Subject: Automatic sealing machine for insulating glass

We build glass-working machines and sell them through dealers to window makers. The dealers want an automatic sealing machine. It takes an assembled insulating glass unit from the line and fills the open channel round all four edges with two-part sealant. We expect to sell 100 a year.

Units measure from 300 x 300 mm to 2500 mm high and 4000 mm long, are 12 to 56 mm thick, double or triple, and weigh up to 400 kg. They arrive from the left standing on their lower edge, 520 mm above the floor and leaning back 6 degrees, and leave to the right in the same way. Nothing may smear the fresh sealant.

A usual unit is 1.5 x 1 m with a channel 16 x 5 mm, to be sealed at 35 m/min. The largest channel, 44 x 5 mm, may go slower, but no edge may be interrupted for a refill. The mix is usually 10:1 by volume, adjustable from 6:1 to 14:1. Sealant comes from a 200 l drum and a 20 l pail, at up to 320 bar. Plan on 300 units a day, 250 days a year, and five years' life for the dosing drives.

The room is 9.5 m long, 1.7 m deep and 4.0 m high. The floor is plain concrete, so stay under 3.6 t with full drums. Nothing on the lorry may be longer than 6.5 m. Supply is 380 V three-phase, 9 kW, and air at 6 bar.

The rear stands inside the line's own fence. In front, whatever moves past the operator's console must leave 100 mm for a hand (ISO 13854). A stop or a power cut must not drop the glass or anything above it.

We are a welding and machining shop. We can set up moulding tools only for pieces used by the hundred in every machine. Dealers' fitters do the service, with hand tools.

# The design

## What the glass and the sealant ask for

- The supports carry 4 kN. The lean presses 4000 x sin 6° = 418 N against the wall.
- The longest, widest edge takes 44 x 5 x 4000 mm = 0.88 l without a stop.
- The usual channel at 35 m/min takes 80 mm² x 583 mm/s = 47 cm³/s.
- Sealant at 320 bar is 32 MPa in every bore and on every seal.

## What moves, and what stands still

| Choice | Taken | Rejected, and why |
|---|---|---|
| Motion along the unit | Glass slides past a head that climbs in a gap | Head runs round still glass: a mast over 2.5 m high must travel 4 m, and the lower support must open along all of it |
| Lower edge | V-shaped pads | Flat belt: it touches the sealant across the full width |
| Guiding the unit | Suction carriage in step with the conveyors | Conveyors alone: a slip on the pads loses the corner's position |
| Metering | Servo-driven plungers | Gear pumps: their slip changes with pressure, and the ratio with it |
| Mixing | On the head | At the dosers: 5 m of 13 mm hose would hold 0.66 l of curing mix; the mixer tube holds under 0.07 l |

Moving the glass costs length. Two walls of 4190 mm and a gap of 250 mm make 8630 mm. Each side gets its own base and wall frame, so both travel separately.

## Carrying a wet edge

Each wall has 168 wheels, and the back of the glass always runs in their plane. Below, a short and a long chain carry pads that slope 15 degrees, so only the outer glass edges touch. Even a 12 mm unit has 6 x tan 15° = 1.6 mm free under its middle. From 12 to 56 mm the unit's middle moves 22 mm, so both chains of a wall ride on cross rails. One 1.5 kN self-locking cylinder shifts them.

If one conveyor carries all 400 kg, small chain rollers on polyethylene need about 0.12 x 4000 = 480 N. At 61.6 mm radius that is 30 N m; the 750 W servo and 20:1 worm gear give 34 N m. Accelerating at 1 m/s² raises the need to 54 N m, within the 60 N m to which the drive is limited.

## Crossing the gap

The chains' end sprockets stand 704 mm apart. A fixed roller stands at the right wall's entry. A second roller swings up into the gap once the nozzle has passed the corner, leaving 294 mm between the two rollers' axes. Its toggle holds 180 N m, or 1.26 kN at its 143 mm lever. The left chain ends 352 mm before the gap's middle, so a 300 mm unit hangs wholly on the suction cups while its first corner is sealed. A unit 300 mm long and 2500 mm high, at the largest unit's 40 kg/m², weighs 294 N. Two cups of 170 N hold about 170 N by friction (0.5), so it would fall. The carriage needs more cups up the glass and a vacuum tank, worked out, also without power, for the heaviest unit under 2 x 352 = 704 mm long, whose middle still overhangs the chain's end. Over lower glass the upper cups must shut off and stay clear of the nozzle, and all must pass the console with 100 mm left for a hand.

The carriage travels 4500 mm on an extruded beam. The beam's right end stands 1450 mm past the middle of its last bracket. With the cups at 1.5 bar (121 N), it bends about 0.6 mm at the end of travel.

## Climbing and turning

| Axis | Needs | Has, rated |
|---|---|---|
| Lift | 45 kg (estimate) = 441 N, if the balance cylinder fails | 2050 N |
| Traverse | under 300 N (estimate) | 1400 N |
| Nozzle turn | 0.12 kg m² (estimate) x 70 rad/s² = 8.4 N m | 34 N m |
| Base plunger | 3117 mm² x 32 MPa = 99.8 kN | 119 kN |
| Hardener plunger | 314 mm² x 32 MPa = 10.05 kN | 10.8 kN |

The lift runs on two size 30 rails, from 100 mm below the glass line to 2600 mm above it. Its 8 N m motor brake holds 8 x 20 / 0.0433 = 3.7 kN at the belt.

The nozzle turns 270 degrees and back, on two taper roller bearings. Sealant enters through a rotary union, and a needle in the valve block shuts it off. A sprung acetal shoe follows the glass edge, and a probe measures the channel's depth.

## Dosing an edge in one go

Plungers of 63 and 20 mm with a 420 mm stroke deliver 1309 + 131 cm³ = 1.44 l at 10:1. The stroke is set by 6:1, where the hardener runs out first: 300 mm would give 94 x 7 = 0.66 l, 0.22 l short of the largest edge, and 420 mm gives 132 x 7 = 0.92 l. The base could do with less, but one set of heights serves both dosers. They refill at a corner or between units; a full refill takes 420 / 21 = 20 s. Four tie rods take the base plunger's thrust, 25 kN each.

The hardener's plunger and screw are slender. With the ram between them taken as stiff and the outer ends as pinned, the plunger's buckling length is 860 mm when drawn back: π² x 210,000 x 7854 / 860² = 22 kN. The screw, 21 mm at its root, has 900 mm when run out, and bears 24 kN. Both are over twice the 10.05 kN needed.

The hardener's thrust bearings decide the life. A usual unit takes 400 cm³, or 11.6 turns of the screw, and as many again to refill. In five years that is 375,000 x 23.2 = 8.7 million turns. The bearings' rating gives (22 / 10.05)³ = 10.5 million at full pressure. With friction, at the drive's full 10.8 kN, it gives only 8.5 million.

## Pieces for a welding and machining shop

| Family | Material | Process and what it asks |
|---|---|---|
| Bases, wall frames, column | S235 | Sawn and laser-cut, then welded. Rail pads and column seats are milled and the rail plate ground afterwards, so they carry stock |
| Wall panels | Phenolic laminate, 8 mm | Routed, flat |
| Wheel holders (336), V pads (204) | PA6 | Injection moulded, with draft; their numbers justify tools |
| Covers, tray, hood | DC01, 2 mm | Laser-cut and folded |
| Front beam | 6063-T6 | Extruded, one constant section |
| Lift plate, slides, spindle housing | 6061-T6 | Milled |
| Valve block, nozzle arm, nozzle | Stainless 303 | Turned or milled; straight drilled ways |
| Barrels, plungers | 42CrMo4 | Turned; plungers chromed and ground |
| Doser blocks | C45 | Sawn, then bored |
| Chain guides | HDPE | Sawn from profile |

Servos, gearboxes, rails, ball screws, chains, cylinders, wheels, drum pumps and the electrical enclosure are bought.

## Hoses and leads that travel

The carriage's lines lie in a cable chain in front. The head's cables use a second chain behind the column. Both sealant hoses hang in loops behind the left wall, inside the fence. Air lines to the turning disc lie as a loose spiral in a cup, which winds up over the 270 degrees.

## Building and servicing it

The bases are levelled on twelve M24 screws. The column comes next, complete with its head, and is bolted and dowelled. Dosers, pumps and cabinet follow. The cross rails go on before the wall frames stand over their screws. Then come conveyors, panels, covers, carriage and console.

Wheels and pads snap in. The nozzle comes off with two screws. The mixer cartridge draws out once the mixing block is unscrewed.

## Check against the brief

- **Unit size and thickness:** missed for tall, narrow units, which would fall at the gap; otherwise handling range met, with lift to 2600 mm, 4500 mm of carriage travel and 22 mm of shift. The 300 mm unit's passage over the gap is to be tested.
- **400 kg:** met by the conveyors' drives. To be tested over the gap, where the swinging roller may bear no more than 1.26 kN.
- **Double and triple units:** missed so far. The nozzle is a change part, and the one drawn suits 24 mm triple units; the others must follow.
- **Lean 6°:** met; walls and conveyors are drawn at 6°.
- **Glass line 520 mm:** met for 24 mm units. In the V of the pads a 56 mm unit stands 4 mm higher and a 12 mm unit 2 mm lower, so the passage from and to the line is to be tested. To the buyer: does the line accept that step?
- **No smearing:** met in geometry; to be tested with fresh sealant.
- **35 m/min on the usual channel:** axes met, with carriage 40, lift 41 and conveyors 57 m/min. The dosers can deliver 72 cm³/s; flow through the nozzle is to be tested. The 44 x 5 mm channel runs at up to 19.6 m/min.
- **No refill within an edge:** met from 6:1 to 14:1. The largest edge takes 0.88 l; a fill is 0.92 l at 6:1, and 1309 x 15 / 14 = 1.40 l at 14:1, where the base runs out first. At 6:1 a channel 5.3 mm deep would run short. To the buyer: how deep can it get? The stroke must follow.
- **Ratio 6:1 to 14:1:** met through the plunger speeds: the usual edge needs 21 of the hardener's 31 mm/s at 6:1, and 14 of the base's 21 mm/s at 14:1; ratio shots to be weighed.
- **320 bar:** to be tested. The hardener drive has only 7% in hand, which must cover its packing's friction; that must be worked out first, and a stronger motor fitted if it exceeds 0.75 kN.
- **Five years:** met by calculation for the screws (hardener: (29 / 10.8)³ = 19 million turns) and the base's thrust bearings. Not shown for the hardener's: if friction brings their mean load over 10.7 kN, they need a higher rating. The gearboxes are to be tested.
- **Room:** met while the machine works. Length is 8.63 m. With the head at the top, depth is about 1.54 m and height 3.54 m. Missed for service and drum changes: with the cabinet's door swung open the depth is 2.24 m; the 580 mm drum also comes out at the rear. To the buyer: can 0.6 m more be kept free behind it for both?
- **Under 3.6 t:** estimated at 3.2 t with full drums; to be weighed.
- **Lorry, 6.5 m:** met. The front beam with its drive is longest, at 5.53 m.
- **9 kW:** not shown. The motors total 9.7 kW, but lift and conveyors don't run together. Conveyors, carriage and dosers do: their 7.4 kW, and 0.5 kW at 24 V, leave 1.1 kW for losses. The real draw must be worked out, then tested.
- **Air at 6 bar:** met for the cylinders; the balance cylinder, for one, lifts 1257 mm² x 0.6 MPa = 754 N against 441 N. The pumps need over 53:1 to reach 320 bar, which their maker must confirm.
- **100 mm past the console:** met, with 122 mm between cable chain and post. A post 20 mm nearer would leave only 2 mm in hand, which welding alone can use up.
- **Stop or power cut:** missed for tall, narrow units, which the two cups can't hold. Otherwise brake, toggle and vacuum check valve hold; to be tested.
- **Moulding tools and hand-tool service:** tools met, for 336 holders and 204 pads only. Service is met for wheels, pads, nozzle and mixer; the base doser's drive, 30.5 kg and 2.2 m up, still needs a hoist planned.

Two limits are set in the drives. At 100 N m a reversing conveyor would bring its idler's side plate to yield, so it is held to 60 N m. The traverse is held to its rated 1.4 kN, to spare the screws of the plate behind the lift.

## Tall, narrow glass can still fall

The model that follows still has two cups and no vacuum tank. These and the missing nozzles hold up its release.

design.py (build123d, millimetres) builds the pieces and their assembly, and ends with product, the parts list, where each made piece names the folder of its shop programs. Its other words: bodies: what moves as one, the first standing still; joins: how the copies of a body hold; joints: a tree, each at 0 in the pose drawn; stops: copies that meet at the end of a range; couples: gears, screws, belts and cables; springs: their two ends; cables: drawn only; order: each copy with the way it comes from, and how far; show: about six seconds of the product at work; carries: the load of its use; yearly: how many are made in a year; spec: the ratings, loads, sizes and flows of such a product; drives: what moves each axis; tools: tool points with their payload; tolerances: datums, sizes and fits that matter, by piece. Part 1 of 7:

FILE: design.py
"""Whatever leans with the walls is laid out in WALL: x along the line, y behind the glass, z up the wall from the glass line.
Each piece is built about the datum of its own sub-assembly (a foot, a sprocket's axis, the spindle's axis)."""
import itertools
import math
from collections import defaultdict, namedtuple

from build123d import *

X, Y, Z = Vector(1, 0, 0), Vector(0, 1, 0), Vector(0, 0, 1)
LEFT, RIGHT = "left", "right"


def pair(half, middle=0):
    return middle - half, middle + half


def row(first, pitch, count):
    return [first + k * pitch for k in range(count)]


def spread(first, last, count):
    return row(first, (last - first) / (count - 1), count)


def grid(*coordinates):
    """All points that the given x, y and z values make."""
    return [Vector(p) for p in itertools.product(*[c if isinstance(c, (tuple, list)) else [c] for c in coordinates])]


def polar(radius, angle, centre=(0, 0)):
    return centre[0] + radius * math.cos(math.radians(angle)), centre[1] + radius * math.sin(math.radians(angle))


def circle_of(diameter, count, z, start=45):
    return [Vector(*polar(diameter / 2, a), z) for a in row(start, 360 / count, count)]


def facing(point, way, across=None):
    """A place whose z points along way, and whose x along across."""
    return Location(Plane(point, x_dir=across, z_dir=way))


def seen_from(frame, point):
    return (frame * Pos(point)).position


def aimed(frame, way):
    return seen_from(frame, way) - frame.position


Section = namedtuple("Section", "w h wall")
Bolts = namedtuple("Bolts", "size length grip way points kind", defaults=["Cap screw"])  # points: under the heads; way: toward the driver
Guide = namedtuple("Guide", "size width height pitch screw bore sink top block_width block_length holes block_screw")
Servo = namedtuple("Servo", "flange length pilot circle screw shaft reach")
Worm = namedtuple("Worm", "servo centres width below above thick bore pilot circle inlet collar")
Planet = namedtuple("Planet", "servo body length pilot shaft reach wing screw")
Pulley = namedtuple("Pulley", "teeth pitch belt bore flanged", defaults=[True])  # of an endless belt's two, one is plain, so that the belt slides on
Stop = namedtuple("Stop", "length width height bolts buffer stud axis overrun turn")  # turn: of its limit switch
BallScrew = namedtuple("BallScrew", "d lead thread nut nut_length flange flange_t circle screw journal end end_length kilonewtons")
Support = namedtuple("Support", "side flange body length pilot holes screw grip screw_length nut_length bearings")
Doser = namedtuple("Doser", "x plunger bore barrel packing block rod rods stud studs anchor port ram ram_bore bush plate screw support gearbox")


def moved(bolts, frame):
    return bolts._replace(points=[seen_from(frame, p) for p in bolts.points], way=aimed(frame, bolts.way))


def shifted(bolts, xs):
    return bolts._replace(points=[p + X * x for x in xs for p in bolts.points])


# ---------------------------------------------------------------- standards
PITCH = {3: 0.5, 4: 0.7, 5: 0.8, 6: 1, 8: 1.25, 10: 1.5, 12: 1.75, 13.16: 1.337, 14: 1.5, 16: 2, 18: 1, 20: 2.5, 22: 1.5, 24: 3, 26: 1.5, 40: 1.5}
LOCK_PITCH = {12: 1, 20: 1, 40: 1.5}  # DIN 981 lock nuts
G_QUARTER = 13.16  # ISO 228 G1/4
CLEARANCE = {3: 3.4, 4: 4.5, 5: 5.5, 6: 6.6, 8: 9, 10: 11, 12: 13.5, 16: 17.5, 20: 21, 24: 25}  # ISO 273
HEAD_D = {3: 5.5, 4: 7, 5: 8.5, 6: 10, 8: 13, 10: 16, 12: 18, 16: 24, 20: 30, 24: 36}  # cap screw's head, and a hexagon's flats
COUNTERBORE = {3: 6.5, 4: 7.5, 5: 9.5, 6: 11, 8: 15, 10: 17, 12: 20, 16: 26}
SOCKET = {3: 2.5, 4: 3, 5: 4, 6: 5, 8: 6, 10: 8, 12: 10, 16: 14, 20: 17}
NUT_HEIGHT = {4: 3.2, 6: 5.2, 8: 6.8, 12: 10.8, 16: 14.8}  # ISO 4032; thin nuts, ISO 4035, are half their size high
NUT_FLANGE = {5: 11.8, 8: 17.9}  # DIN 6923
KEYS = {10: (3, 1.4), 14: (5, 2.3), 17: (5, 2.3), 25: (8, 3.3), 28: (8, 3.3), 35: (10, 3.3)}  # DIN 6885 by shaft: width, depth in the hub
KEY_HEIGHT, KEY_SUNK = {3: 3, 5: 5, 8: 7, 10: 8}, {3: 1.8, 5: 3, 8: 4, 10: 5}
BELT_FORM = {5: (0.57, 1.2, 1.6), 8: (0.69, 1.55, 2.7)}  # HTD by pitch: land inside the pitch line, back outside it, groove radius
RAIL_15 = Guide(15, 15, 15, 60, 4, 4.5, 5.3, 28, 34, 61.4, (26, 26), 4)  # ISO 12090 profile rails
RAIL_20 = Guide(20, 20, 17.5, 60, 5, 6, 8.5, 30, 44, 77.5, (36, 32), 5)
RAIL_30 = Guide(30, 28, 26, 80, 8, 9, 12, 45, 60, 97.4, (40, 40), 8)
SERVO_400 = Servo(60, 110, 50, 70, 5, 14, 30)
SERVO_750 = Servo(80, 130, 70, 90, 6, 19, 35)
SERVO_1000 = Servo(80, 155, 70, 90, 6, 19, 35)
SERVO_1500 = Servo(130, 190, 110, 145, 8, 22, 55)
SERVO_3000 = Servo(130, 230, 110, 145, 8, 22, 55)
LIP, PACKING_LIP = 0.5, 0.8  # how far each lip of a rod seal and of a V ring stands out before it is fitted
SHEET = 2  # covers, hood, tray and console
TRIP, SENSOR_GAP = 2, 2  # a limit switch trips so far outside the range, and its target passes so far from it
FLAT_SWITCH, SWITCH_BOLTS = ((-23, 7), 18, 10), Bolts(3, 12, 6, Z, grid(-14, pair(5), 6))  # from and to about its sensing spot, width, height


def pitch_radius(pulley):
    return pulley.teeth * pulley.pitch / 2 / math.pi


def belt_back(pulley):
    return pitch_radius(pulley) + BELT_FORM[pulley.pitch][1]


def pulley_width(pulley):
    return pulley.belt + (8 if pulley.pitch == 8 else 4)


def rail_holes(guide, length):
    count = int((length - guide.width / 2) // guide.pitch) + 1
    return row(-guide.pitch * (count - 1) / 2, guide.pitch, count)


def rail_bolts(guide, length, screw_length):
    grip = guide.height - guide.sink
    return Bolts(guide.screw, screw_length, grip, Z, grid(rail_holes(guide, length), 0, grip))


def block_bolts(guide, grip, length):
    return Bolts(guide.block_screw, length, grip, Z, grid(pair(guide.holes[0] / 2), pair(guide.holes[1] / 2), guide.top + grip))


def flange_bolts(gearbox, length, through=0):
    return Bolts(gearbox.screw, length, GEAR_FLANGE + through, Z, grid(pair(gearbox.wing), pair(gearbox.servo.flange / 4), GEAR_FLANGE))


def worm_bolts(gearbox):
    return Bolts(8, 20, PLATE, -Z, circle_of(gearbox.circle, 4, -PLATE))


def support_bolts(support):
    """Sunk in the plate, and screwed into the unit's flange."""
    return Bolts(support.screw, support.screw_length, support.grip, -Z, grid(pair(support.holes), pair(support.holes), -support.grip))


def nut_bolts(screw, grip, length):
    return Bolts(screw.screw, length, grip, -Z, circle_of(screw.circle, 4, -screw.flange_t))


PLATE = 10  # most steel plates
GEAR_FLANGE, GEAR_PILOT, SUN, SERVO_FLANGE, SOCKET_RISE, SUPPORT_PILOT, PULLEY_SLEEVE = 10, 3.5, 8, 8, 12, 3, 20

# ---------------------------------------------------------------- main sizes
LENGTH, GAP, LEAN, GLASS_LINE = 8630, 250, 6, 520
GLASS_THICK = (12, 24, 56)  # thinnest unit, the one that the machine is set for, thickest
WALL = Pos(0, 0, GLASS_LINE) * Rot(-LEAN, 0, 0)
WALL_LENGTH = (LENGTH - GAP) / 2
WALL_START = {LEFT: -LENGTH / 2, RIGHT: GAP / 2}


def wall_z(y, height):
    """How far up the wall a point lies that is y behind the glass and so high above the floor."""
    return (height - GLASS_LINE + y * math.sin(math.radians(LEAN))) / math.cos(math.radians(LEAN))


# ---------------------------------------------------------------- bases
FOOT, FOOT_ENDS, FOOT_TOP, CAP = Section(150, 100, 5), (-375, 805), 165, 5
FOOT_PITCH = 1500
FEET = {LEFT: row(-3840, FOOT_PITCH, 3), RIGHT: row(425, FOOT_PITCH, 3)}
JACK_PAD, JACK_Y = (80, 25), (-325, 680)
JACKS = Bolts(24, 180, 180 - FOOT_TOP + FOOT.h, Z, grid(0, JACK_Y, 180), "Hexagon screw")
BASE_BEAM, BASE_FRONT = Section(80, 160, 8), -195  # behind the cover
BASE_REAR = BASE_FRONT + BASE_BEAM.w
BASE_SPAN = {LEFT: (-4125, -360), RIGHT: (175, 4135)}
STRINGER, STRINGER_LENGTH, STRINGER_Y = Section(80, 80, 4), 3400, (210, 770)
STRINGER_END = {LEFT: -515, RIGHT: 180}  # the end toward the gap
STRINGER_TOP = FOOT_TOP + STRINGER.h
LINK, LINK_HOLES = Section(80, 80, 8), (30, 90)  # centre link
LINK_SPAN = (STRINGER_END[LEFT] - sum(LINK_HOLES), STRINGER_END[RIGHT] + sum(LINK_HOLES))
LINK_X = [STRINGER_END[LEFT] - x for x in LINK_HOLES] + [STRINGER_END[RIGHT] + x for x in LINK_HOLES]
LINK_BOLTS = Bolts(12, 30, LINK.wall + STRINGER.wall, Z, grid(LINK_X, STRINGER_Y[1], STRINGER_TOP + LINK.wall), "Hexagon screw")
DECK, DECK_Y = 10, (190, 790)
DECK_TOP = STRINGER_TOP + DECK
PUMP_DECK, DOSER_DECK, CABINET_DECK = (-3740, -2410), (-2000, -1330), (2220, 3300)
RACEWAY_X, RACEWAY_Y, RACEWAY_HEIGHT = (-1380, 2270), (625, 725), 80  # for the cables, from deck to deck
RACEWAY_BOLTS = Bolts(6, 10, SHEET, Z, grid((RACEWAY_X[0] + 25, RACEWAY_X[1] - 25), pair(30, sum(RACEWAY_Y) / 2), DECK_TOP + SHEET), "Button screw")
EARTH_LUGS = [Pos(RACEWAY_X[0] + 25, 590, DECK_TOP), Pos(RACEWAY_X[1] - 25, 590, DECK_TOP) * Rot(0, 0, 180)]  # one on each base, on bare metal
EARTH_BOLT = Bolts(6, 10, 1, Z, [Z], "Button screw")
COVER_Z, COVER_SLOPE, COVER_LIP = (170, 335, 484), 33, 25  # lower edge, crease, top
COVER_SEAMS = {LEFT: (-2880, -1500), RIGHT: (1640, 2890)}  # each base's cover is folded in three lengths
COVERS = {LEFT: ("Plain cover", "Left middle cover", "Left gap cover"), RIGHT: ("Right gap cover", "Plain cover", "Plain cover")}
COVER_SPANS = {side: list(itertools.pairwise((a - CAP, *COVER_SEAMS[side], b + CAP))) for side, (a, b) in BASE_SPAN.items()}

# ---------------------------------------------------------------- walls
PANEL_FACE, PANEL, SEAM = 12, 8, 2
PANEL_WIDTH, PANEL_Z = 1200, (18, 1725, 2390)
PANEL_KINDS = ("first", "middle", "middle", "end")
END_PANEL = WALL_LENGTH - 3 * PANEL_WIDTH
DENSE, STAGGERED, OPEN, OPEN_OFFSET = row(45, 180, 7), row(130, 180, 6), row(250, 360, 3), row(400, 360, 3)
END_DENSE, END_OPEN, EDGE_WHEEL = (45, 200, 365, 530), (200, 530), 55
WHEEL_ROWS = {50: (DENSE, END_DENSE), 125: (STAGGERED, (110, 280, 530)), 205: (DENSE, END_DENSE), 395: (DENSE, END_DENSE),  # height: wide panels, end panel
              680: (OPEN_OFFSET, END_OPEN), 965: (OPEN, END_OPEN), 1300: (OPEN_OFFSET, END_OPEN), 1630: (OPEN, END_OPEN), 1960: (OPEN, END_OPEN), 2290: (OPEN, END_OPEN)}
ENTRY_SENSORS, ENTRY_Z = {"first": 220, "end": 385}, 125  # at both ends of each wall
WHEEL_D, WHEEL_WIDTH, WHEEL_AXLE, WHEEL_HUB = 50, 12, 6, (10, 15.8)
HOLDER, HOLDER_FLANGE, HOLDER_TAB, HOLDER_WALL = (62, 22, 24), (74, 32), (24, 44), 2.5
BARB, BARB_X, BARB_Z = 0.5, (7.5, 13.5), (-PANEL - 0.3, -PANEL - 4)  # behind the panel
AXLE_Z, FINGER_BACK, FINGER_SLIT, FINGER_ROOT = PANEL_FACE - WHEEL_D / 2, 5.5, 0.8, -1.5  # spring fingers beside the axle
BATTEN, BATTEN_Z = Section(40, 60, 4), (300, 1130, PANEL_Z[1], 2355)
BATTEN_REAR = PANEL_FACE + PANEL + BATTEN.w
BOTTOM_BATTEN, BOTTOM_Z = Section(40, 40, 4), 88  # behind the place where the cups press
SEAM_ROWS = pair(16, BATTEN_Z[2])
PANEL_SCREW_ROWS = (BOTTOM_Z, BATTEN_Z[0], BATTEN_Z[1], *SEAM_ROWS, BATTEN_Z[3])
EYE_X, BOSS = (400, 595), 30  # on the right wall's top batten, in welded bosses
UPRIGHT, UPRIGHT_TOP = Section(50, 100, 4), 2385
SHOE, SHOE_Y, SHOE_Z = 130, (5, 145), FOOT_TOP + 15
SHOE_BOLTS = Bolts(10, 20, PLATE, Z, grid(pair(50), (30, 120), SHOE_Z + PLATE))
BRACE, BRACE_SHORT, BRACE_Z, TONGUE = Section(50, 50, 4), 45, 1900, (-28, 110)
LUG_BASE, LUG_PIN, LUG_SLOT, LUG_X = 70, 55, 16, 10
BRACE_LUGS = (WALL * facing((LUG_X, BATTEN_REAR + UPRIGHT.h, BRACE_Z), Y, X), Pos(LUG_X, STRINGER_Y[1], STRINGER_TOP))
BRACE_PINS = [seen_from(lug, Z * LUG_PIN) for lug in BRACE_LUGS]
BRACE_LENGTH = (BRACE_PINS[0] - BRACE_PINS[1]).length
BRACE_BOLTS = Bolts(16, 40, 2 * PLATE, X, grid(PLATE, 0, (0, BRACE_LENGTH)), "Hexagon screw")

# ---------------------------------------------------------------- conveyors: a short and a long section under each wall
CHAIN_PITCH, SPROCKET_TEETH, CHAIN_ROLLER, CHAIN_PLATE, CHAIN_INNER = 38.1, 10, 12, 18, 12.6  # ISO 1275 double-pitch chain C2060
CHAIN_RADIUS = CHAIN_PITCH / 2 / math.sin(math.pi / SPROCKET_TEETH)
ATTACHMENT = (52, 40, 9, 12)  # plate under each pad: length, width, underside and top above the pins
PAD_LENGTH, PAD_WIDTH, PAD_ROOT, PAD_SLOPE, PAD_WALL, PAD_BARB, PAD_PLAY = 44, 66, 27, 15, 3, 0.7, 0.3
SPROCKET_Z = -92
CONVEYOR = WALL * Pos(0, -GLASS_THICK[1] / 2, SPROCKET_Z)
SHIFT_RANGE = [(GLASS_THICK[1] - GLASS_THICK[2]) / 2, (GLASS_THICK[1] - GLASS_THICK[0]) / 2]
PITCHES, HANGER_HALF = {"short": 26, "long": 66}, {"short": 200, "long": 750}
CENTRES = {size: n * CHAIN_PITCH for size, n in PITCHES.items()}
FIRST_SPROCKET, SECTION_GAP = 352, 212
OUTER_SPROCKET = FIRST_SPROCKET + CENTRES["short"] + SECTION_GAP
SECTIONS = {LEFT: (("long", -OUTER_SPROCKET - CENTRES["long"]), ("short", -FIRST_SPROCKET - CENTRES["short"])),  # size, and where its idler stands
            RIGHT: (("short", FIRST_SPROCKET), ("long", OUTER_SPROCKET))}
CHAIN_BEAM, BEAM_SETBACK = Section(80, 80, 8), 85
CHEEK_Y = CHAIN_BEAM.w / 2
CHEEK_REACH, CHEEK_NECK = 200, 28
GUIDE_BASE, GUIDE_RIB = (50, 12), (10, 3.5)
GUIDE_COUNT, GUIDE_GAP = {"short": 1, "long": 3}, 2  # lengths on a beam, with room to grow
GUIDE_PITCH = {size: (c - 2 * BEAM_SETBACK) / GUIDE_COUNT[size] for size, c in CENTRES.items()}
GUIDE_X = {size: row(BEAM_SETBACK, pitch, GUIDE_COUNT[size]) for size, pitch in GUIDE_PITCH.items()}
GUIDE_BOLTS = {size: Bolts(5, 25, GUIDE_BASE[1], Z, [Vector(x, 17 * (-1) ** k, CHEEK_Y + GUIDE_BASE[1]) for k, x in enumerate(spread(40, pitch - 40, 3))], "Countersunk screw") for size, pitch in GUIDE_PITCH.items()}
TIE_HOLES, TIE_BAR, KEY_WAY = (115, 175), (60, 25), 25  # bar: height, thickness
TIE_BOLTS = Bolts(8, 35, TIE_BAR[1], -Y, grid([*TIE_HOLES, *[-SECTION_GAP - x for x in TIE_HOLES]], -CHEEK_Y - TIE_BAR[1], 0), "Countersunk screw")
CONVEYOR_WORM = Worm(SERVO_750, 50, 120, 60, 84, 88, 25, 70, 85, 80, 23)  # size 50
CONVEYOR_GEAR = facing((0, CHEEK_Y + PLATE, 0), Y, -X)
SPROCKET_WIDTH, SPROCKET_HUB, SHAFT_COLLAR = 11, 50, 7
SHAFT_SEAT = CHEEK_Y + PLATE - 2 - CONVEYOR_WORM.collar + SPROCKET_WIDTH / 2
END_WASHER = (37, 3)  # ISO 7093 M12
IDLER_SLEEVE, IDLER_TRAVEL = (32, 24), 24
IDLER_BOLT = Bolts(16, 80, IDLER_SLEEVE[1] / 2 + CHEEK_Y + PLATE, -Y, grid(0, -IDLER_SLEEVE[1] / 2, 0))
TENSION_BLOCK, TENSION_LUG = (-38, 20, 20, 40), -65  # block: from x, to x, thickness, height; lug: its inner face
TENSION_BOLT = Bolts(8, 50, TENSION_BLOCK[0] - TENSION_LUG + PLATE, -X, grid(TENSION_LUG - PLATE, CHEEK_Y + PLATE * 2, 0))
HANGER, HANGER_LENGTH, HANGER_Z = Section(75, 150, 9), 70, -123
CROSS_RAIL = 140
CROSS_RAIL_PLACE = facing((0, 0, HANGER_Z - RAIL_20.top), Z, Y)
CROSS_RAIL_BOLTS = rail_bolts(RAIL_20, CROSS_RAIL, 16)
HANGER_FOOT_BOLTS = moved(block_bolts(RAIL_20, HANGER.wall, 14), CROSS_RAIL_PLACE)
HANGER_BOLTS = Bolts(8, 20, HANGER.wall, Y, grid(pair(18), CHEEK_Y + HANGER.wall, 0))
RETURN_RAIL, RETURN_EDGE, RETURN_SETBACK, RETURN_RAMP = 20, 2, 150, 35
RETURN_BOLTS = Bolts(6, 30, RETURN_RAIL, Z, grid(pair(28), 0, HANGER_Z + HANGER.wall + RETURN_RAIL), "Countersunk screw")
ARM, ARM_REAR = Section(80, 60, 6), 200
RAIL_PAD, MILLED = (60, (-75, ARM_REAR), 10), 2  # width, from and to, thickness; what is milled off the seats of the cross rails and the column after welding
ARM_TOP = HANGER_Z - RAIL_20.top  # the milled face of its pad
SHIFTER, SHIFTER_AXIS, SHIFTER_Y = (56, 82), 60, (95, 195, 255)  # electric cylinder: section; axis above the arm; nose, motor's flange, tail
SHIFTER_BOLTS = Bolts(6, 90, SHIFTER[1], Z, grid(pair(18), (110, 180), ARM_TOP + SHIFTER[1]))
SHIFTER_SCREW = Bolts(8, 20, HANGER.wall, -Y, grid(0, CHEEK_Y, ARM_TOP + SHIFTER_AXIS), "Countersunk screw")  # into the end of its rod
ROLLER_ROOT, ROLLER_WIDTH, ROLLER_BORE, ROLLER_SPACER = 56, 59, 16, 24
ROLLER_Z = CHAIN_RADIUS + PAD_ROOT - ROLLER_ROOT / 2
END_ROLLER_X = -160
SWING_PIVOT, SWING_ANGLE, SWING_ARM, SWING_Y, SWING_ACTUATOR = (107, -108), 110, 8, 30, 80
SWING_ROLLER = (143, ROLLER_Z - SWING_PIVOT[1])  # from the pivot, when raised; it swings up past the nozzle, to bear the unit while its lower edge is sealed
SWING_HUB, SWING_CYLINDER = 48, 150
SWING_BOLTS = Bolts(6, 16, SWING_ARM, -Y, grid(pair(12), SWING_Y, pair(12)))
SWING_DRIVE_BOLTS = Bolts(6, 20, PLATE, Y, grid(pair(29), CHEEK_Y + 2 * PLATE, pair(29)))

# ---------------------------------------------------------------- front beam and glass carriage
BEAM, BEAM_SPAN = Section(80, 120, 9), (-1960, 2950)
BEAM_PLACE = WALL * Pos(0, -290, -145)
BEAM_FACE = -BEAM.w / 2
BRACKET_X = {LEFT: (-1750, -700), RIGHT: (615, 1500)}
BRACKET_PLATE, BRACKET_Z, BRACKET_SEAT, GUSSET_X = (170, 146), 245, 160, 30
BRACKET_BOLTS = Bolts(8, 20, PLATE, -Y, grid(pair(65), BASE_FRONT - PLATE, pair(50, BRACKET_Z)))
SEAT_BOLTS = Bolts(8, 20, PLATE, -Z, grid(pair(62), pair(18), -BEAM.h / 2 - PLATE))
CARRIAGE_X, CARRIAGE_ENDS = -280, (-1755, 2745)
CARRIAGE = BEAM_PLACE * Pos(CARRIAGE_X, 0, 0)
BEAM_RAIL, BEAM_RAIL_Z, CARRIAGE_BLOCK_X = 2340, 38, 42  # each track is two matched lengths, butted end to end
BEAM_RAILS = [facing(p, -Y, X) for p in grid(pair(BEAM_RAIL / 2, sum(CARRIAGE_ENDS) / 2), BEAM_FACE, pair(BEAM_RAIL_Z))]
BEAM_RAIL_BOLTS = rail_bolts(RAIL_20, BEAM_RAIL, 20)
CARRIAGE_BLOCKS = [facing(p, -Y, X) for p in grid(pair(CARRIAGE_BLOCK_X), BEAM_FACE, pair(BEAM_RAIL_Z))]
CARRIAGE_PULLEY, PULLEY_X, PULLEY_Z, CARRIAGE_CENTRES = Pulley(24, 8, 30, 28), -2088, 45, 651 * 8
CARRIAGE_WORM = Worm(SERVO_1000, 75, 172, 86, 119, 112, 28, 95, 115, -112, 29)  # size 75
CARRIAGE_GEAR = facing((PULLEY_X, BEAM_FACE - PLATE, PULLEY_Z), -Y, X)
END_LAP = 60
DRIVE_PLATE_BOLTS = Bolts(8, 20, PLATE, -Y, grid(pair(15, BEAM_SPAN[0] + END_LAP / 2), BEAM_FACE - PLATE, pair(38)))
IDLER_X = PULLEY_X + CARRIAGE_CENTRES
IDLER_PLATE_BOLTS = [Bolts(8, 20, PLATE, Y * s, grid(BEAM_SPAN[1] - END_LAP / 2, s * (BEAM.w / 2 + PLATE), pair(35))) for s in (-1, 1)]
BEAM_IDLER_BOLT = Bolts(12, 120, BEAM.w + 2 * PLATE, -Y, grid(IDLER_X, BEAM_FACE - PLATE, PULLEY_Z))
STOP, STOP_WIDTH, BUFFER, BUFFER_Z, OVERRUN = Section(40, 40, 6), 50, (20, 15), 30, 5  # end stops
BUFFER_STUD, BUFFER_Y, LIMIT_AT, LIMIT_LENGTH = 10, -12, (14, 33), (3, 26)  # the sensor stands well back from the buffer's face
STOP_BOLTS = Bolts(6, 16, STOP.wall, Z, grid(-27, pair(14), STOP.wall))
CARRIAGE_PLATE = (170, 15, -70)  # width, thickness, lower edge
CARRIAGE_STOPS = [facing((x - s * (CARRIAGE_PLATE[0] / 2 + OVERRUN + BUFFER[1]), BEAM_FACE, 0), -Y, X * s) for x, s in zip(CARRIAGE_ENDS, (1, -1))]
CARRIAGE_Y = BEAM_FACE - RAIL_20.top
CARRIAGE_FRONT = CARRIAGE_Y - CARRIAGE_PLATE[1]
CARRIAGE_BOLTS = block_bolts(RAIL_20, CARRIAGE_PLATE[1], 20)
TABLE, TABLE_WIDTH, TABLE_Y = 12, 206, (-108, 112)
TABLE_Z = round(PULLEY_Z + belt_back(CARRIAGE_PULLEY), 1)
TABLE_TOP = TABLE_Z + TABLE
TABLE_BOLTS = Bolts(6, 20, TABLE, Z, grid((-42, 0, 42), CARRIAGE_Y - CARRIAGE_PLATE[1] / 2, TABLE_TOP))
Clamp = namedtuple("Clamp", "length grooves screws")
END_CLAMP, TWIN_CLAMP, CLAMP_WIDTH, CLAMP_THICK = Clamp(66, 7, 20), Clamp(118, 14, 40), 64, 12  # for one end of a belt, and for both
CLAMP_CHANNEL, CLAMP_GROOVE = (31, 2.2), (5, 3.6)  # for an 8 mm belt, 30 wide: width and depth
CARRIAGE_CLAMPS = [Pos(x, 0, TABLE_Z) for x in pair(68)]
RISER, RISER_Y = Section(80, 120, 6), (-50, 110)  # under the hood
RISER_BOLTS = Bolts(6, 20, TABLE, -Z, grid(pair(20), (55, 95), TABLE_Z))
CUP_CYLINDER, CUP_BORE, CUP_STROKE = (112, 48, 160), 32, 100
CUP_Z = TABLE_TOP + RISER.h + CUP_CYLINDER[1] / 2
CUP_CYLINDER_PLACE = facing((0, RISER_Y[0], CUP_Z), Y, -X)
CUP_CYLINDER_BOLTS = Bolts(6, 60, CUP_CYLINDER[1], Z, grid(pair(23), (-25, 85), CUP_Z + CUP_CYLINDER[1] / 2))
ROD_CLAMP, ROD_CLAMP_Y = (28, 14), 88  # on the cylinder's top: diameter, height
GAUGE, GAUGE_AT = (24, 44, 44), (82, TABLE_TOP + 84)  # measures the unit's thickness; under the hood
GAUGE_BOLTS = Bolts(5, 30, GAUGE[0], -X, grid(-RISER.w / 2 - GAUGE[0], GAUGE_AT[0] - 14, pair(16, GAUGE_AT[1])))
TOOL_GAP, TOOL_PLATE, PISTON_Z = 6, 12, (18, 28)  # guided cylinders
CUP_BAR, CUP_X, CUP_D, CUP_HEIGHT = (170, 44, 30), 68, 80, 30
CUP_BAR_Y = RISER_Y[1] + TOOL_GAP + TOOL_PLATE
CUP_BAR_BOLTS = Bolts(6, 40, CUP_BAR[2], Y, grid(pair(18), CUP_BAR_Y + CUP_BAR[2], pair(12, CUP_Z)))
EJECTOR, EJECTOR_AT = (30, 66, 40), (74, 74)
EJECTOR_BOLTS = Bolts(4, 50, EJECTOR[2], Z, grid(EJECTOR_AT[0], pair(26, EJECTOR_AT[1]), TABLE_TOP + EJECTOR[2]))
HOOD_TOP = 281
HOOD_BOLTS = [Bolts(5, 12, SHEET, X * s, grid(s * (TABLE_WIDTH / 2 + SHEET), (-60, 100), TABLE_Z + TABLE / 2), "Button screw") for s in (-1, 1)]
TRAY_SPAN, TRAY_Y, TRAY_Z, TRAY_WALLS = (-2320, -370), (-463, -387), 100, (128, 45)
TRAY_MIDDLE = sum(TRAY_Y) / 2
TRAY_FEET = [x + 40 for x in FEET[LEFT][1:]]
TRAY_BOLTS = Bolts(6, 10, SHEET, Z, grid(0, pair(10, TRAY_MIDDLE), TRAY_Z + SHEET), "Button screw")
DRAG_CHAIN, DRAG_LINK, DRAG_RADIUS, DRAG_X = Section(56, 30, 5), 50, 100, (-2455, -420, -262)  # loop's centre, fixed end, moving end
DRAG_Z = TRAY_Z + SHEET + DRAG_CHAIN.h / 2
DRAG_PLACE = Pos(DRAG_X[0], TRAY_MIDDLE, DRAG_Z + DRAG_RADIUS)
DRAG_BOLTS = Bolts(6, 14, SHEET + 3, Z, grid(pair(9, DRAG_X[1] - 25), TRAY_MIDDLE, TRAY_Z + SHEET + 3), "Button screw")
CHAIN_REST, REST_Y, REST_GAP = (2 * GUSSET_X - PLATE, 12, 4), (-455, -240), 1  # on the brackets that the loop never reaches; they carry the upper run
TOW, TOW_WIDTH = 5, 36
TOW_BOLTS = Bolts(5, 14, TOW, -Y, grid(0, CARRIAGE_FRONT - TOW, (-10, -45)))

# ---------------------------------------------------------------- console
CONSOLE_SIZE, CONSOLE_TILT, CONSOLE_FRAME, CONSOLE_HOLE = (430, 160, 355), 25, 5, 35
POST, POST_X, POST_Y, KNEE_Z, KNEE_ANGLE = Section(100, 50, 3), 500, -600, 310, 32  # at least 100 clear of all that the carriage brings past it: a hand, ISO 13854
CONSOLE = Pos(POST_X, -630, 903) * Rot(-CONSOLE_TILT, 0, 0)
POST_ARM, POST_ARM_FRONT, POST_FLANGE = Section(120, 80, 4), -631, (190, 12)
POST_ARM_TOP = FOOT_TOP - POST_FLANGE[1]
POST_ARM_X = POST_X + (KNEE_Z - POST_ARM_TOP) * math.tan(math.radians(KNEE_ANGLE))
POST_BOLTS = Bolts(8, 20, POST_FLANGE[1], -Z, grid(pair(80, POST_ARM_X), pair(18, BASE_FRONT + BASE_BEAM.w / 2), POST_ARM_TOP))
FACE_SIZE, FACE_Z, FACE, WINDOW = (390, 326), 175, 3, (344, 284)
FACE_BOLTS = Bolts(4, 8, FACE, -Y, grid(pair(184), -FACE, pair(152, FACE_Z)), "Button screw")
SCREEN, SCREEN_Z, SCREEN_BODY, DISPLAY = (322, 180, 8), 226, (290, 150, 40), (232, 124)
SCREEN_BOLTS = Bolts(4, 8, FACE, Y, grid(pair(153), 0, pair(82, SCREEN_Z)), "Button screw")
BUTTON_X, BUTTON_Z, BUTTON_HOLE = row(-105, 70, 4), 80, 22.3  # IEC 60947-5-1 panel holes
LEGEND = (30, (-15, 40), 1.5)  # the plate under each button: width, from and to, thickness
HANDLE_D, HANDLE_CENTRES, HANDLE_REACH, HANDLE_Y = 14, 200, 35, 25
HANDLE_BOLTS = Bolts(6, 14, SHEET, -Z, grid(pair(HANDLE_CENTRES / 2), 0, -SHEET), "Button screw")
HANDLES = [facing((s * CONSOLE_SIZE[0] / 2, HANDLE_Y, CONSOLE_SIZE[2] / 2), X * s, Z) for s in (-1, 1)]

# ---------------------------------------------------------------- column: only its top shows above the wall
COLUMN, COLUMN_X, COLUMN_Y, RAIL_PLATE = Section(100, 200, 5), 200, (300, 500), 12
GROUND = 0.5  # off the rail plate, on a slideway grinder, once the column is welded and straightened
COLUMN_LEFT = COLUMN_X + RAIL_PLATE - GROUND
COLUMN_RIGHT = COLUMN_LEFT + COLUMN.w
COLUMN_TUBE_Z, COLUMN_TOP, COLUMN_CAP = (-130, 2540), 2755, 8
COLUMN_SEAT, COLUMN_FLANGE = ((170, 500), (250, 620), 18), ((175, 420), (256, 570), 18)  # both milled after welding
COLUMN_FOOT = FOOT_TOP + COLUMN_SEAT[2] + COLUMN_FLANGE[2]
COLUMN_BOLTS = Bolts(12, 35, COLUMN_FLANGE[2], Z, [Vector(x, y, COLUMN_FOOT) for x, y in ((340, 285), (395, 285), (395, 548), (200, 548))])
DOWEL, COLUMN_DOWELS = (8, 24), [Vector(x, y, COLUMN_FOOT) for x, y in ((395, 340), (255, 545))]  # ISO 8745
IDLER_WINDOW = ((214, 262), (395, 497))  # in flange and seat
LIFT_ENDS, HEAD_Z = (-100, 2600), 325
LIFT_RAIL, LIFT_RAIL_Y, LIFT_BLOCK_Z = 3000, pair(65, sum(COLUMN_Y) / 2), 70
LIFT_RAILS = [facing((COLUMN_X, y, sum(LIFT_ENDS) / 2), -X, Z) for y in LIFT_RAIL_Y]
LIFT_RAIL_BOLTS = rail_bolts(RAIL_30, LIFT_RAIL, 25)
SMALL_PIN, PIN_HEIGHT = (4, 12), 5  # ISO 8745; a row of them is the edge that the front rail is set against
RAIL_PINS = grid(COLUMN_X, LIFT_RAIL_Y[0] - (RAIL_30.width + SMALL_PIN[0]) / 2, [sum(LIFT_ENDS) / 2 + z for z in rail_holes(RAIL_30, LIFT_RAIL)[::6]])
LIFT_PULLEY, LIFT_BELT_X, LIFT_BELT_BACK, LIFT_TOP, LIFT_CENTRES = Pulley(34, 8, 30, 25), 238, 520, 2690, 2944
LIFT_PULLEY_Y = LIFT_BELT_BACK - belt_back(LIFT_PULLEY)
LIFT_PLANET = Planet(SERVO_1500, 115, 95, 80, 25, 60, 76, 8)
MOTOR_CHEEK_X, LIFT_TENSION = 272, (-12, 4)  # the gearbox slides so far in its slots, pushed up by the jack screw
LIFT_GEAR = facing((MOTOR_CHEEK_X + RAIL_PLATE, LIFT_PULLEY_Y, LIFT_TOP), X, Y)
LIFT_GEAR_BOLTS = flange_bolts(LIFT_PLANET, 30, RAIL_PLATE)
JACK_LUG = Vector(MOTOR_CHEEK_X + RAIL_PLATE + BOSS / 2, LIFT_PULLEY_Y, LIFT_TOP - 90)
LIFT_JACK = Bolts(10, 45, 12.5, -Z, grid(JACK_LUG.X, JACK_LUG.Y, LIFT_TOP - LIFT_PLANET.body / 2 - 45), "Hexagon screw")
LIFT_IDLER_BOLT = Bolts(10, 110, COLUMN.w, X, grid(COLUMN_RIGHT, LIFT_PULLEY_Y, LIFT_TOP - LIFT_CENTRES))
DOG, LIMIT_WAY = 30, 12  # LIMIT_WAY: from a stop to the hole for its switch's lead
LIFT_STOP = Stop(62, 55, 40, Bolts(10, 40, 29, Z, grid((-48, -14), pair(14), 29)), (30, 30), 8, 27, 20, 0)  # from full speed the lift halts in 12 mm
LIFT_STOPS = [facing((COLUMN_X, sum(COLUMN_Y) / 2, z - s * (DOG / 2 + LIFT_STOP.overrun + LIFT_STOP.buffer[1])), -X, Z * s) for z, s in zip(LIFT_ENDS, (1, -1))]
BALANCER, BALANCER_X, BALANCER_Z, BALANCER_SLIDER = 54, 266, (-240, 2740), (12, 150)  # rodless cylinder
BALANCER_Y, BALANCER_BORE, BALANCER_CAP = COLUMN_Y[0] - BALANCER / 2, 40, 30
BALANCER_BOLTS = Bolts(6, 60, BALANCER, -Y, grid(pair(18, BALANCER_X), COLUMN_Y[0] - BALANCER, (BALANCER_Z[0] + 15, BALANCER_Z[1] - 15)))
STAY, STAY_END = Section(40, 40, 3), 420
STAY_X = COLUMN_RIGHT + STAY.w / 2
STAY_Y = BATTEN_REAR + PLATE
STAY_BOLTS = Bolts(10, 20, PLATE, Y, grid(pair(42, STAY_X), STAY_Y + PLATE, BATTEN_Z[3]))
TIE_RAIL = (8, 210, 40)  # flat bars that hold the lift's cable chain and the hanging hoses
CABLE_RAIL, HOSE_RAIL = Vector(COLUMN_RIGHT, 420, 1300), Vector(FEET[LEFT][2] + UPRIGHT.w / 2, 90, 1260)
LIFT_CHAIN, LIFT_CHAIN_RADIUS, LIFT_CHAIN_Y, LIFT_LOOP = Section(73, 35, 8), 75, 585, 78  # behind the column
LIFT_CHAIN_PLACE = facing((COLUMN_RIGHT - LIFT_CHAIN.h / 2 - LIFT_CHAIN_RADIUS, LIFT_CHAIN_Y, LIFT_LOOP), -X, Z)
LIFT_CHAIN_BOLTS = Bolts(6, 10, 3, -X, grid(COLUMN_RIGHT - 3, pair(9, LIFT_CHAIN_Y), CABLE_RAIL.Z), "Button screw")

# ---------------------------------------------------------------- head, about the spindle's axis at the back of the glass
HEAD = WALL * Pos(0, 0, HEAD_Z)
LIFT_PLATE, LIFT_PLATE_FRONT, LIFT_PLATE_HALF = 25, 175, 120
LIFT_PLATE_X = COLUMN_X - RAIL_30.top - LIFT_PLATE
LIFT_BLOCKS = [facing(p, -X, Z) for p in grid(COLUMN_X, LIFT_RAIL_Y, pair(LIFT_BLOCK_Z))]
LIFT_BLOCK_BOLTS = block_bolts(RAIL_30, 16, 25)
DOG_BOLT = Bolts(10, 25, 11, -X, grid(LIFT_PLATE_X + LIFT_PLATE - 11, pair(13, sum(COLUMN_Y) / 2), 0))
BALANCE_REACH = BALANCER_X - BALANCER / 2 - BALANCER_SLIDER[0] - LIFT_PLATE_X - LIFT_PLATE
BALANCE_BOLTS = Bolts(8, 100, BALANCE_REACH + 16, -X, grid(LIFT_PLATE_X + LIFT_PLATE - 16, BALANCER_Y, pair(22)))
REAR_PLATE, LIFT_CLAMP_Z = 12, -32
REAR_BOLTS = Bolts(8, 30, REAR_PLATE, Y, grid(LIFT_PLATE_X + LIFT_PLATE / 2, LIFT_BELT_BACK + REAR_PLATE, (-105, -60, -15)))
LIFT_CLAMP = facing((LIFT_BELT_X, LIFT_BELT_BACK, LIFT_CLAMP_Z), Y, Z)
TIE_POST = (20, 90, 50)  # carries the moving end of the lift's cable chain
TIE_POST_X = COLUMN_RIGHT - 2 * LIFT_CHAIN_RADIUS - LIFT_CHAIN.h - 0.3 - TIE_POST[0] / 2
LIFT_LUG = facing((100, LIFT_BELT_BACK + REAR_PLATE, -112), Y, Z)  # earths the head
TIE_POST_BOLTS = Bolts(8, 100, TIE_POST[1], Y, grid(TIE_POST_X, LIFT_BELT_BACK + REAR_PLATE + TIE_POST[1], pair(15)))
TRAVERSE_RANGE, TRAVERSE_RAIL, TRAVERSE_Y = [-55, 65], 300, 330
TRAVERSE_RAILS = [facing((LIFT_PLATE_X, TRAVERSE_Y, z), -X, Y) for z in pair(LIFT_BLOCK_Z)]
TRAVERSE_RAIL_BOLTS = rail_bolts(RAIL_15, TRAVERSE_RAIL, 20)
SLIDE, SLIDE_Y, SLIDE_Z = 15, (248, 392), (-92, LIFT_PLATE_HALF)
SLIDE_X = LIFT_PLATE_X - RAIL_15.top - SLIDE
TRAVERSE_BLOCKS = [facing(p, -X, Y) for p in grid(LIFT_PLATE_X, pair(42, sum(SLIDE_Y) / 2), pair(LIFT_BLOCK_Z))]
SLIDE_BOLTS = block_bolts(RAIL_15, 10, 14)
TRAVERSE_STOP = Stop(45, DOG, 26, Bolts(6, 40, 26, Z, grid((-35, -19), 0, 26), "Countersunk screw"), (15, 10), 4, 19, 5, 180)
SLIDE_DOG_Z = LIFT_PLATE_HALF - DOG / 2
TRAVERSE_STOPS = [facing((LIFT_PLATE_X, sum(SLIDE_Y) / 2 + y - s * (DOG / 2 + TRAVERSE_STOP.overrun + TRAVERSE_STOP.buffer[1]), SLIDE_DOG_Z), -X, Y * s) for y, s in zip(TRAVERSE_RANGE, (1, -1))]
SLIDE_DOG_BOLTS = Bolts(6, 30, SLIDE, -X, grid(SLIDE_X, pair(8, sum(SLIDE_Y) / 2), SLIDE_DOG_Z), "Countersunk screw")
HOUSING_Y, HOUSING_HALF, HOUSING_BORE = (255, 385), 48, 60
HOUSING_BOLTS = Bolts(8, 20, 6, X, grid(SLIDE_X + 6, (275, 365), pair(30)))
HOUSING_DOWELS = grid(SLIDE_X, (275, 365), 0)
BEARING = (40, 68, 19, 14.5)  # ISO 355 taper roller bearing 32008: bore, outside, width, cup's width
NILOS = (65, 0.3)  # outside and sheet of the sealing ring that is clamped on each cone and runs on its cup's face
SPINDLE_SHOULDER, SPINDLE_NUT_Y = HOUSING_Y[0] - NILOS[1], HOUSING_Y[1] + NILOS[1]
HEAD_PLATE = 15
HEAD_PLATE_REAR = HOUSING_Y[1] + HEAD_PLATE
HEAD_PLATE_BOLTS = Bolts(6, 20, 8, Y, grid((-38, 55), HOUSING_Y[1] + 8, pair(38)))
TRAVERSE_SCREW = BallScrew(16, 5, 200, 28, 50, 48, 10, 38, 5, 12, 10, 20, 13)
TRAVERSE_SUPPORT = Support(44, 10, 34, 25, 26, 17, 4, 7, 14, 10, "paired thrust bearings, 6.7 kN")
SCREW_AT, TRAVERSE_CENTRES, TRAVERSE_ANGLE = (50, -115), 125, 208
TRAVERSE_MOTOR_AT = polar(TRAVERSE_CENTRES, TRAVERSE_ANGLE, SCREW_AT)
SCREW_PLACE, TRAVERSE_MOTOR = [facing((x, LIFT_BELT_BACK, z), -Y, X) for x, z in (SCREW_AT, TRAVERSE_MOTOR_AT)]
TRAVERSE_NUT = facing((SCREW_AT[0], HEAD_PLATE_REAR, SCREW_AT[1]), -Y, X)
TRAVERSE_NUT_BOLTS = nut_bolts(TRAVERSE_SCREW, TRAVERSE_SCREW.flange_t, 20)
BELT_PLAY = 3  # in the holes of both head drives, which slide to tension their belts
TRAVERSE_MOTOR_BOLTS = Bolts(5, 30, SERVO_FLANGE + REAR_PLATE, Z, circle_of(SERVO_400.circle, 4, SERVO_FLANGE))
SCREW_PULLEY, MOTOR_PULLEY, TRAVERSE_BELT_Z = Pulley(20, 5, 9, 10, False), Pulley(20, 5, 9, 14), -22
TURN_PLANET = Planet(SERVO_400, 60, 75, 40, 14, 36, 38, 5)
TURN_PULLEY, SPINDLE_PULLEY, TURN_CENTRES, TURN_ANGLE, TURN_BELT_Y = Pulley(24, 5, 15, 14), Pulley(72, 5, 15, 35, False), 183.5, 95, 412
TURN_MOTOR_AT = polar(TURN_CENTRES, TURN_ANGLE)
TURN_GEAR = facing((TURN_MOTOR_AT[0], HOUSING_Y[1], TURN_MOTOR_AT[1]), -Y, Z)
TURN_GEAR_BOLTS = flange_bolts(TURN_PLANET, 30, HEAD_PLATE)
MAST, MAST_X, HEAD_TOP, EDGE_SENSOR = (14, 191), -8, 246, 32
LOW_SENSOR_X = -36  # both edge sensors look at the glass just inside its upright edge; the lower one finds the top of the lowest units
HEAD_VALVE, HEAD_VALVE_AT = (30, 40, 70), (68, 148)
HEAD_VALVE_BOLTS = Bolts(4, 50, HEAD_VALVE[1], -Y, grid(HEAD_VALVE_AT[0], HOUSING_Y[1] - HEAD_VALVE[1], pair(28, HEAD_VALVE_AT[1])))
DISC_D, DISC_Y, DISC_PILOT = 220, (215, 230), 30
SPINDLE_FLANGE, SPINDLE_BORE, SPINDLE_TAIL, SPINDLE_END = (72, 20), 12, 34, 445
DISC_BOLTS = Bolts(6, 20, 8, -Y, grid(pair(20), DISC_Y[1] - 8, pair(20)))
HOSE_CUP, CUP_WALL, CUP_FLOOR, CUP_ENTRY = 160, 2.5, 4, 15  # behind the disc: the air lines and the signal lead lie in it as a loose spiral, which the turn winds up
HOSE_CUP_BOLTS = Bolts(4, 16, CUP_FLOOR, -Y, grid(pair(38), HOUSING_Y[0] - CUP_FLOOR, pair(38)), "Countersunk screw")
SPIRAL, DISC_WAY = ((68, 70), (51, 852)), (21, 16)  # radius and angle at the cup's entry and at the way through the disc; that way's hole and bore
STOP_PIN, STOP_PIN_RADIUS, STOP_PIN_ANGLES = (8, 30), 86, (-11, -26)  # on the disc, on the housing
SWIVEL_Y, SWIVEL_HALF, SWIVEL_PORT = (458, 520), 32, 493  # a bought rotary union, which the spindle carries
BRACKET, BRACKET_SPAN, BRACKET_HALF, MIXER_BUSH = 8, (-300, -66), 30, 38  # holds the far end of the mixer, and with it the hoses, in a rubber bush
MIXER_BOLTS = Bolts(8, 20, BRACKET, Y, grid((-118, -80), HEAD_PLATE_REAR + BRACKET, 0))
POST_D, RELIEF = 18, 3  # RELIEF: the groove at a thread's end
RING_ROOM, RING_DEPTH, BACK_UP = 2.8, 1.5, 1.4  # an O-ring's length of its groove, and the groove's depth; the PTFE ring on its dry side, which keeps it out of the gap
MIXER, MIXER_THREAD, PORT_DEPTH = (32, 16, 270), 26, 14  # outside, bore, length between the shoulders; M26 x 1.5
SEALING_NUT, ENGAGED = 10, 16  # height of the nuts that seal and lock the mixer tube; thread in their ports
MIXER_END, MIXER_PORT = RELIEF + 1 + SEALING_NUT + ENGAGED, ENGAGED + 3
MIXER_X = -SWIVEL_HALF + ENGAGED - MIXER_END
MIXING_BLOCK, MIXING_INLET = (70, 50), -38
MIXING_X = MIXER_X - MIXER[2] - MIXER_END + ENGAGED
BASE_PORT, SMALL_PORT = 22, 14  # M22 x 1.5, M14 x 1.5
VALVE_X, VALVE_Y, VALVE_HALF, NOZZLE_X = (-22, 78), (86, 130), 54, 45
VALVE_BOLTS = Bolts(8, 140, DISC_Y[0] - VALVE_Y[0], -Y, grid(0, VALVE_Y[0], pair(42)))
FEED_TUBE, FEED_SPIGOT, FEED_GALLERY = 24, (20, 12), 111
NEEDLE_D, NEEDLE_SEAL, NEEDLE_SEAT, NEEDLE_STROKE, NEEDLE_THREAD, GLAND = 6, (12, 4), 5, 10, 12, 22  # 320 bar pushes the open needle back with 905 N, and the shut one with 276 N
NEEDLE_CYLINDER, NEEDLE_BORE, NEEDLE_ROD_D, NEEDLE_HOLES = (65, 55), 50, 16, 46.5  # ISO 21287
NEEDLE_BOLTS = Bolts(6, 90, GLAND + NEEDLE_CYLINDER[1], Y, grid(pair(NEEDLE_HOLES / 2, NOZZLE_X), VALVE_Y[1] + GLAND + NEEDLE_CYLINDER[1], pair(NEEDLE_HOLES / 2)))
NOZZLE_Y, NOZZLE_OUTLETS = (-39, 24), pair(5, -GLASS_THICK[1] / 2)  # a change part: this one suits a triple unit of 24
NOZZLE_ARM, ARM_BORE, ARM_SPIGOT, ARM_REACH, ARM_CIRCLE = 44, 8, 16, (12, 16), 15  # a spigot centres each end, in the nozzle and in the valve block, and a pin clocks it
ARM_PINS = [Vector(x, y, z) for x, z in [polar(ARM_CIRCLE, 45, (NOZZLE_X, 0))] for y in (NOZZLE_Y[1], VALVE_Y[0])]  # ISO 8745
ARM_BOLTS = Bolts(6, 60, 50, -Y, grid(pair(ARM_CIRCLE, NOZZLE_X), VALVE_Y[0] - 50, 0))
NOZZLE_BOLTS = Bolts(6, 75, NOZZLE_Y[1] - NOZZLE_Y[0], -Y, grid(NOZZLE_X, NOZZLE_Y[0], pair(ARM_CIRCLE)))
SLIPPER_X, SLIPPER_HALF, SLIPPER_STROKE = (-1.5, 11.5), 8, 3.5  # the sprung shoe on the nozzle's tip: it follows the glass edge from 1.5 short of its place to 2 past it
NOZZLE_FACE, SLIPPER_PINS = SLIPPER_X[1] + SLIPPER_STROKE, pair(18, -GLASS_THICK[1] / 2)
OUTLET, OUTLET_SUNK, SLIPPER_SCREW = (5, 8, 16), 8, (6, 5, 16)  # DIN 179 bush: bore, outside, length; ISO 7379: shoulder, thread, length
SHOE_SPRING = {"wire": 0.9, "outer": 8.5, "active_coils": 5, "free_length": 16, "fitted_length": SLIPPER_STROKE + OUTLET_SUNK}  # the two press with 24 to 42 N
PROBE_PIVOT, PROBE_TIP, PROBE_D, PROBE_BRACKET, PROBE_SENSOR = (30, 78), (-16, 26), 4, 5, 36  # its spring holds the tip at the floor of the deepest channel
PROBE_BOLTS = Bolts(5, 14, PROBE_BRACKET, -Y, grid((30, 60), VALVE_Y[0] - PROBE_BRACKET, 42))
PROBE_SENSOR_BOLTS = Bolts(4, 14, PROBE_BRACKET, -Y, grid(pair(15, PROBE_PIVOT[0]), VALVE_Y[0] - PROBE_BRACKET, PROBE_PIVOT[1]))
CORNER_CYLINDER, CORNER_AT, CORNER_BORE, CORNER_STROKE = (64, 33, 100), (-62, -20), 20, 65
CORNER_PLACE = facing((CORNER_AT[0], DISC_Y[0], CORNER_AT[1]), -Y, Z)
CORNER_BOLTS = Bolts(5, 25, DISC_Y[1] - DISC_Y[0], Y, grid(pair(9, CORNER_AT[0]), DISC_Y[1], pair(11, CORNER_AT[1])), "Countersunk screw")
CORNER_FACE = DISC_Y[0] - CORNER_CYLINDER[2] - TOOL_GAP - TOOL_PLATE
CARRIER, KNIFE, KNIFE_Z, KNIFE_Y, KNIFE_EDGE = 3, 1, -2, (22, 80), -3
CARRIER_BOLTS = Bolts(5, 12, CARRIER, -Y, grid(CORNER_AT[0], CORNER_FACE - CARRIER, (-22, -42)), "Button screw")
KNIFE_BOLTS = Bolts(3, 5, KNIFE, Z, grid(pair(8, CORNER_AT[0]), 86, KNIFE_Z + KNIFE), "Button screw")

# ---------------------------------------------------------------- dosers, pumps and cabinet behind the walls, inside the line's own fence
# One fill is 1.44 l at 10:1 and 0.92 l at 6:1, enough for the longest edge of the thickest unit (44 x 5 x 4000); they refill at the corners.
# At 320 bar the base plunger takes 100 kN and the hardener's 10 kN; the kN of screws and bearings are their dynamic ratings.
DOSER_Y, DOSER_STROKE, DOSER_OVERRUN = 480, 420, 15

DOSERS = {"Base": Doser(-1860, 63, 65, 105, 80, 240, 35, 90, 16, 68, 10, BASE_PORT, 130, 92, 44, 40, BallScrew(50, 16, 685, 95, 223, 129, 28, 112, 8, 40, 35, 80, 306),
                        Support(150, 25, 115, 110, 70, 60, 12, 20, 35, 25, "four high-load thrust bearings 40 x 90, 244 kN"), Planet(SERVO_3000, 142, 170, 95, 35, 0, 92, 10)),
          "Hardener": Doser(-1470, 20, 21, 48, 32, 130, 20, 48, 8, 41, 8, SMALL_PORT, 64, 36, 26, 15, BallScrew(25, 10, 630, 40, 85, 62, 10, 51, 6, 20, 17, 35, 29),
                            Support(68, 15, 55, 45, 40, 26, 6, 8, 20, 11, "paired thrust bearings 20 x 47, 22 kN"), Planet(SERVO_400, 60, 90, 40, 17, 0, 38, 5))}
DOSER_BLOCK, DOSER_PORT_Z, BARREL_SPIGOT, BARREL_TOP, PACKING, GLAND_PLATE = 90, 35, 15, 600, 40, 25
BARREL_RING = DOSER_BLOCK - BARREL_SPIGOT / 2
GUIDE_RING = (5, 25)  # ISO 10766, under the packing: how much larger than the plunger, and length
ROD_STUD, STUD_TOP = 30, BARREL_TOP + GLAND_PLATE + 20  # how deep studs go into the valve block, and where the barrel's end
RAM_FOOT = STUD_TOP + DOSER_OVERRUN + DOSER_STROKE
FOOT_THICK, FOOT_SPIGOT, PLUNGER_SOCKET, RAM_PLAY = 30, 10, 8, 0.04
PLUNGER_Z, RAM_TOP, CROSSHEAD, CROSSHEAD_RIM, DOSER_TOP = (DOSER_BLOCK + DOSER_STROKE, RAM_FOOT + PLUNGER_SOCKET), 1770, 15, 6, 1950
BASE, HARDENER = DOSERS.values()
ROD_SCREW, BARREL_STUD, VALVE_LENGTH, INLET_LENGTH = {35: 20, 20: 12}, STUD_TOP - DOSER_BLOCK + ROD_STUD, 55, 90
TOMMY_HOLE, TOMMY_Z = {35: 12.5, 20: 6.5}, 170  # a bar through each tie rod draws it down on its stud
PUMPS = {"Base": (-3310, 580, 880), "Hardener": (-2650, 290, 380)}  # x, drum's diameter and height
PUMP_Y, PUMP_PLATE, PUMP_POST = 490, 12, 45
CABINET_SIZE, CABINET_WALL = (800, 300, 1200), 2
CABINET = Pos(2675, 490, DECK_TOP)
CABINET_BOLTS = Bolts(10, 20, CABINET_WALL, Z, grid(pair(350), (60, 220), CABINET_WALL))
MOUNT_Y, MOUNT, MOUNT_SIZE, MOUNT_Z = 20, 5, (740, 790), 775
MOUNT_BOLTS = Bolts(8, 20, MOUNT, Y, grid(pair(350), MOUNT_Y + MOUNT, pair(375, MOUNT_Z)))
SUPPLY_Z, BRANCH_Z, DRIVE_Z, SMALL_X, LARGE_X = 1080, 885, 700, row(-320, 56, 7), row(100, 98, 3)
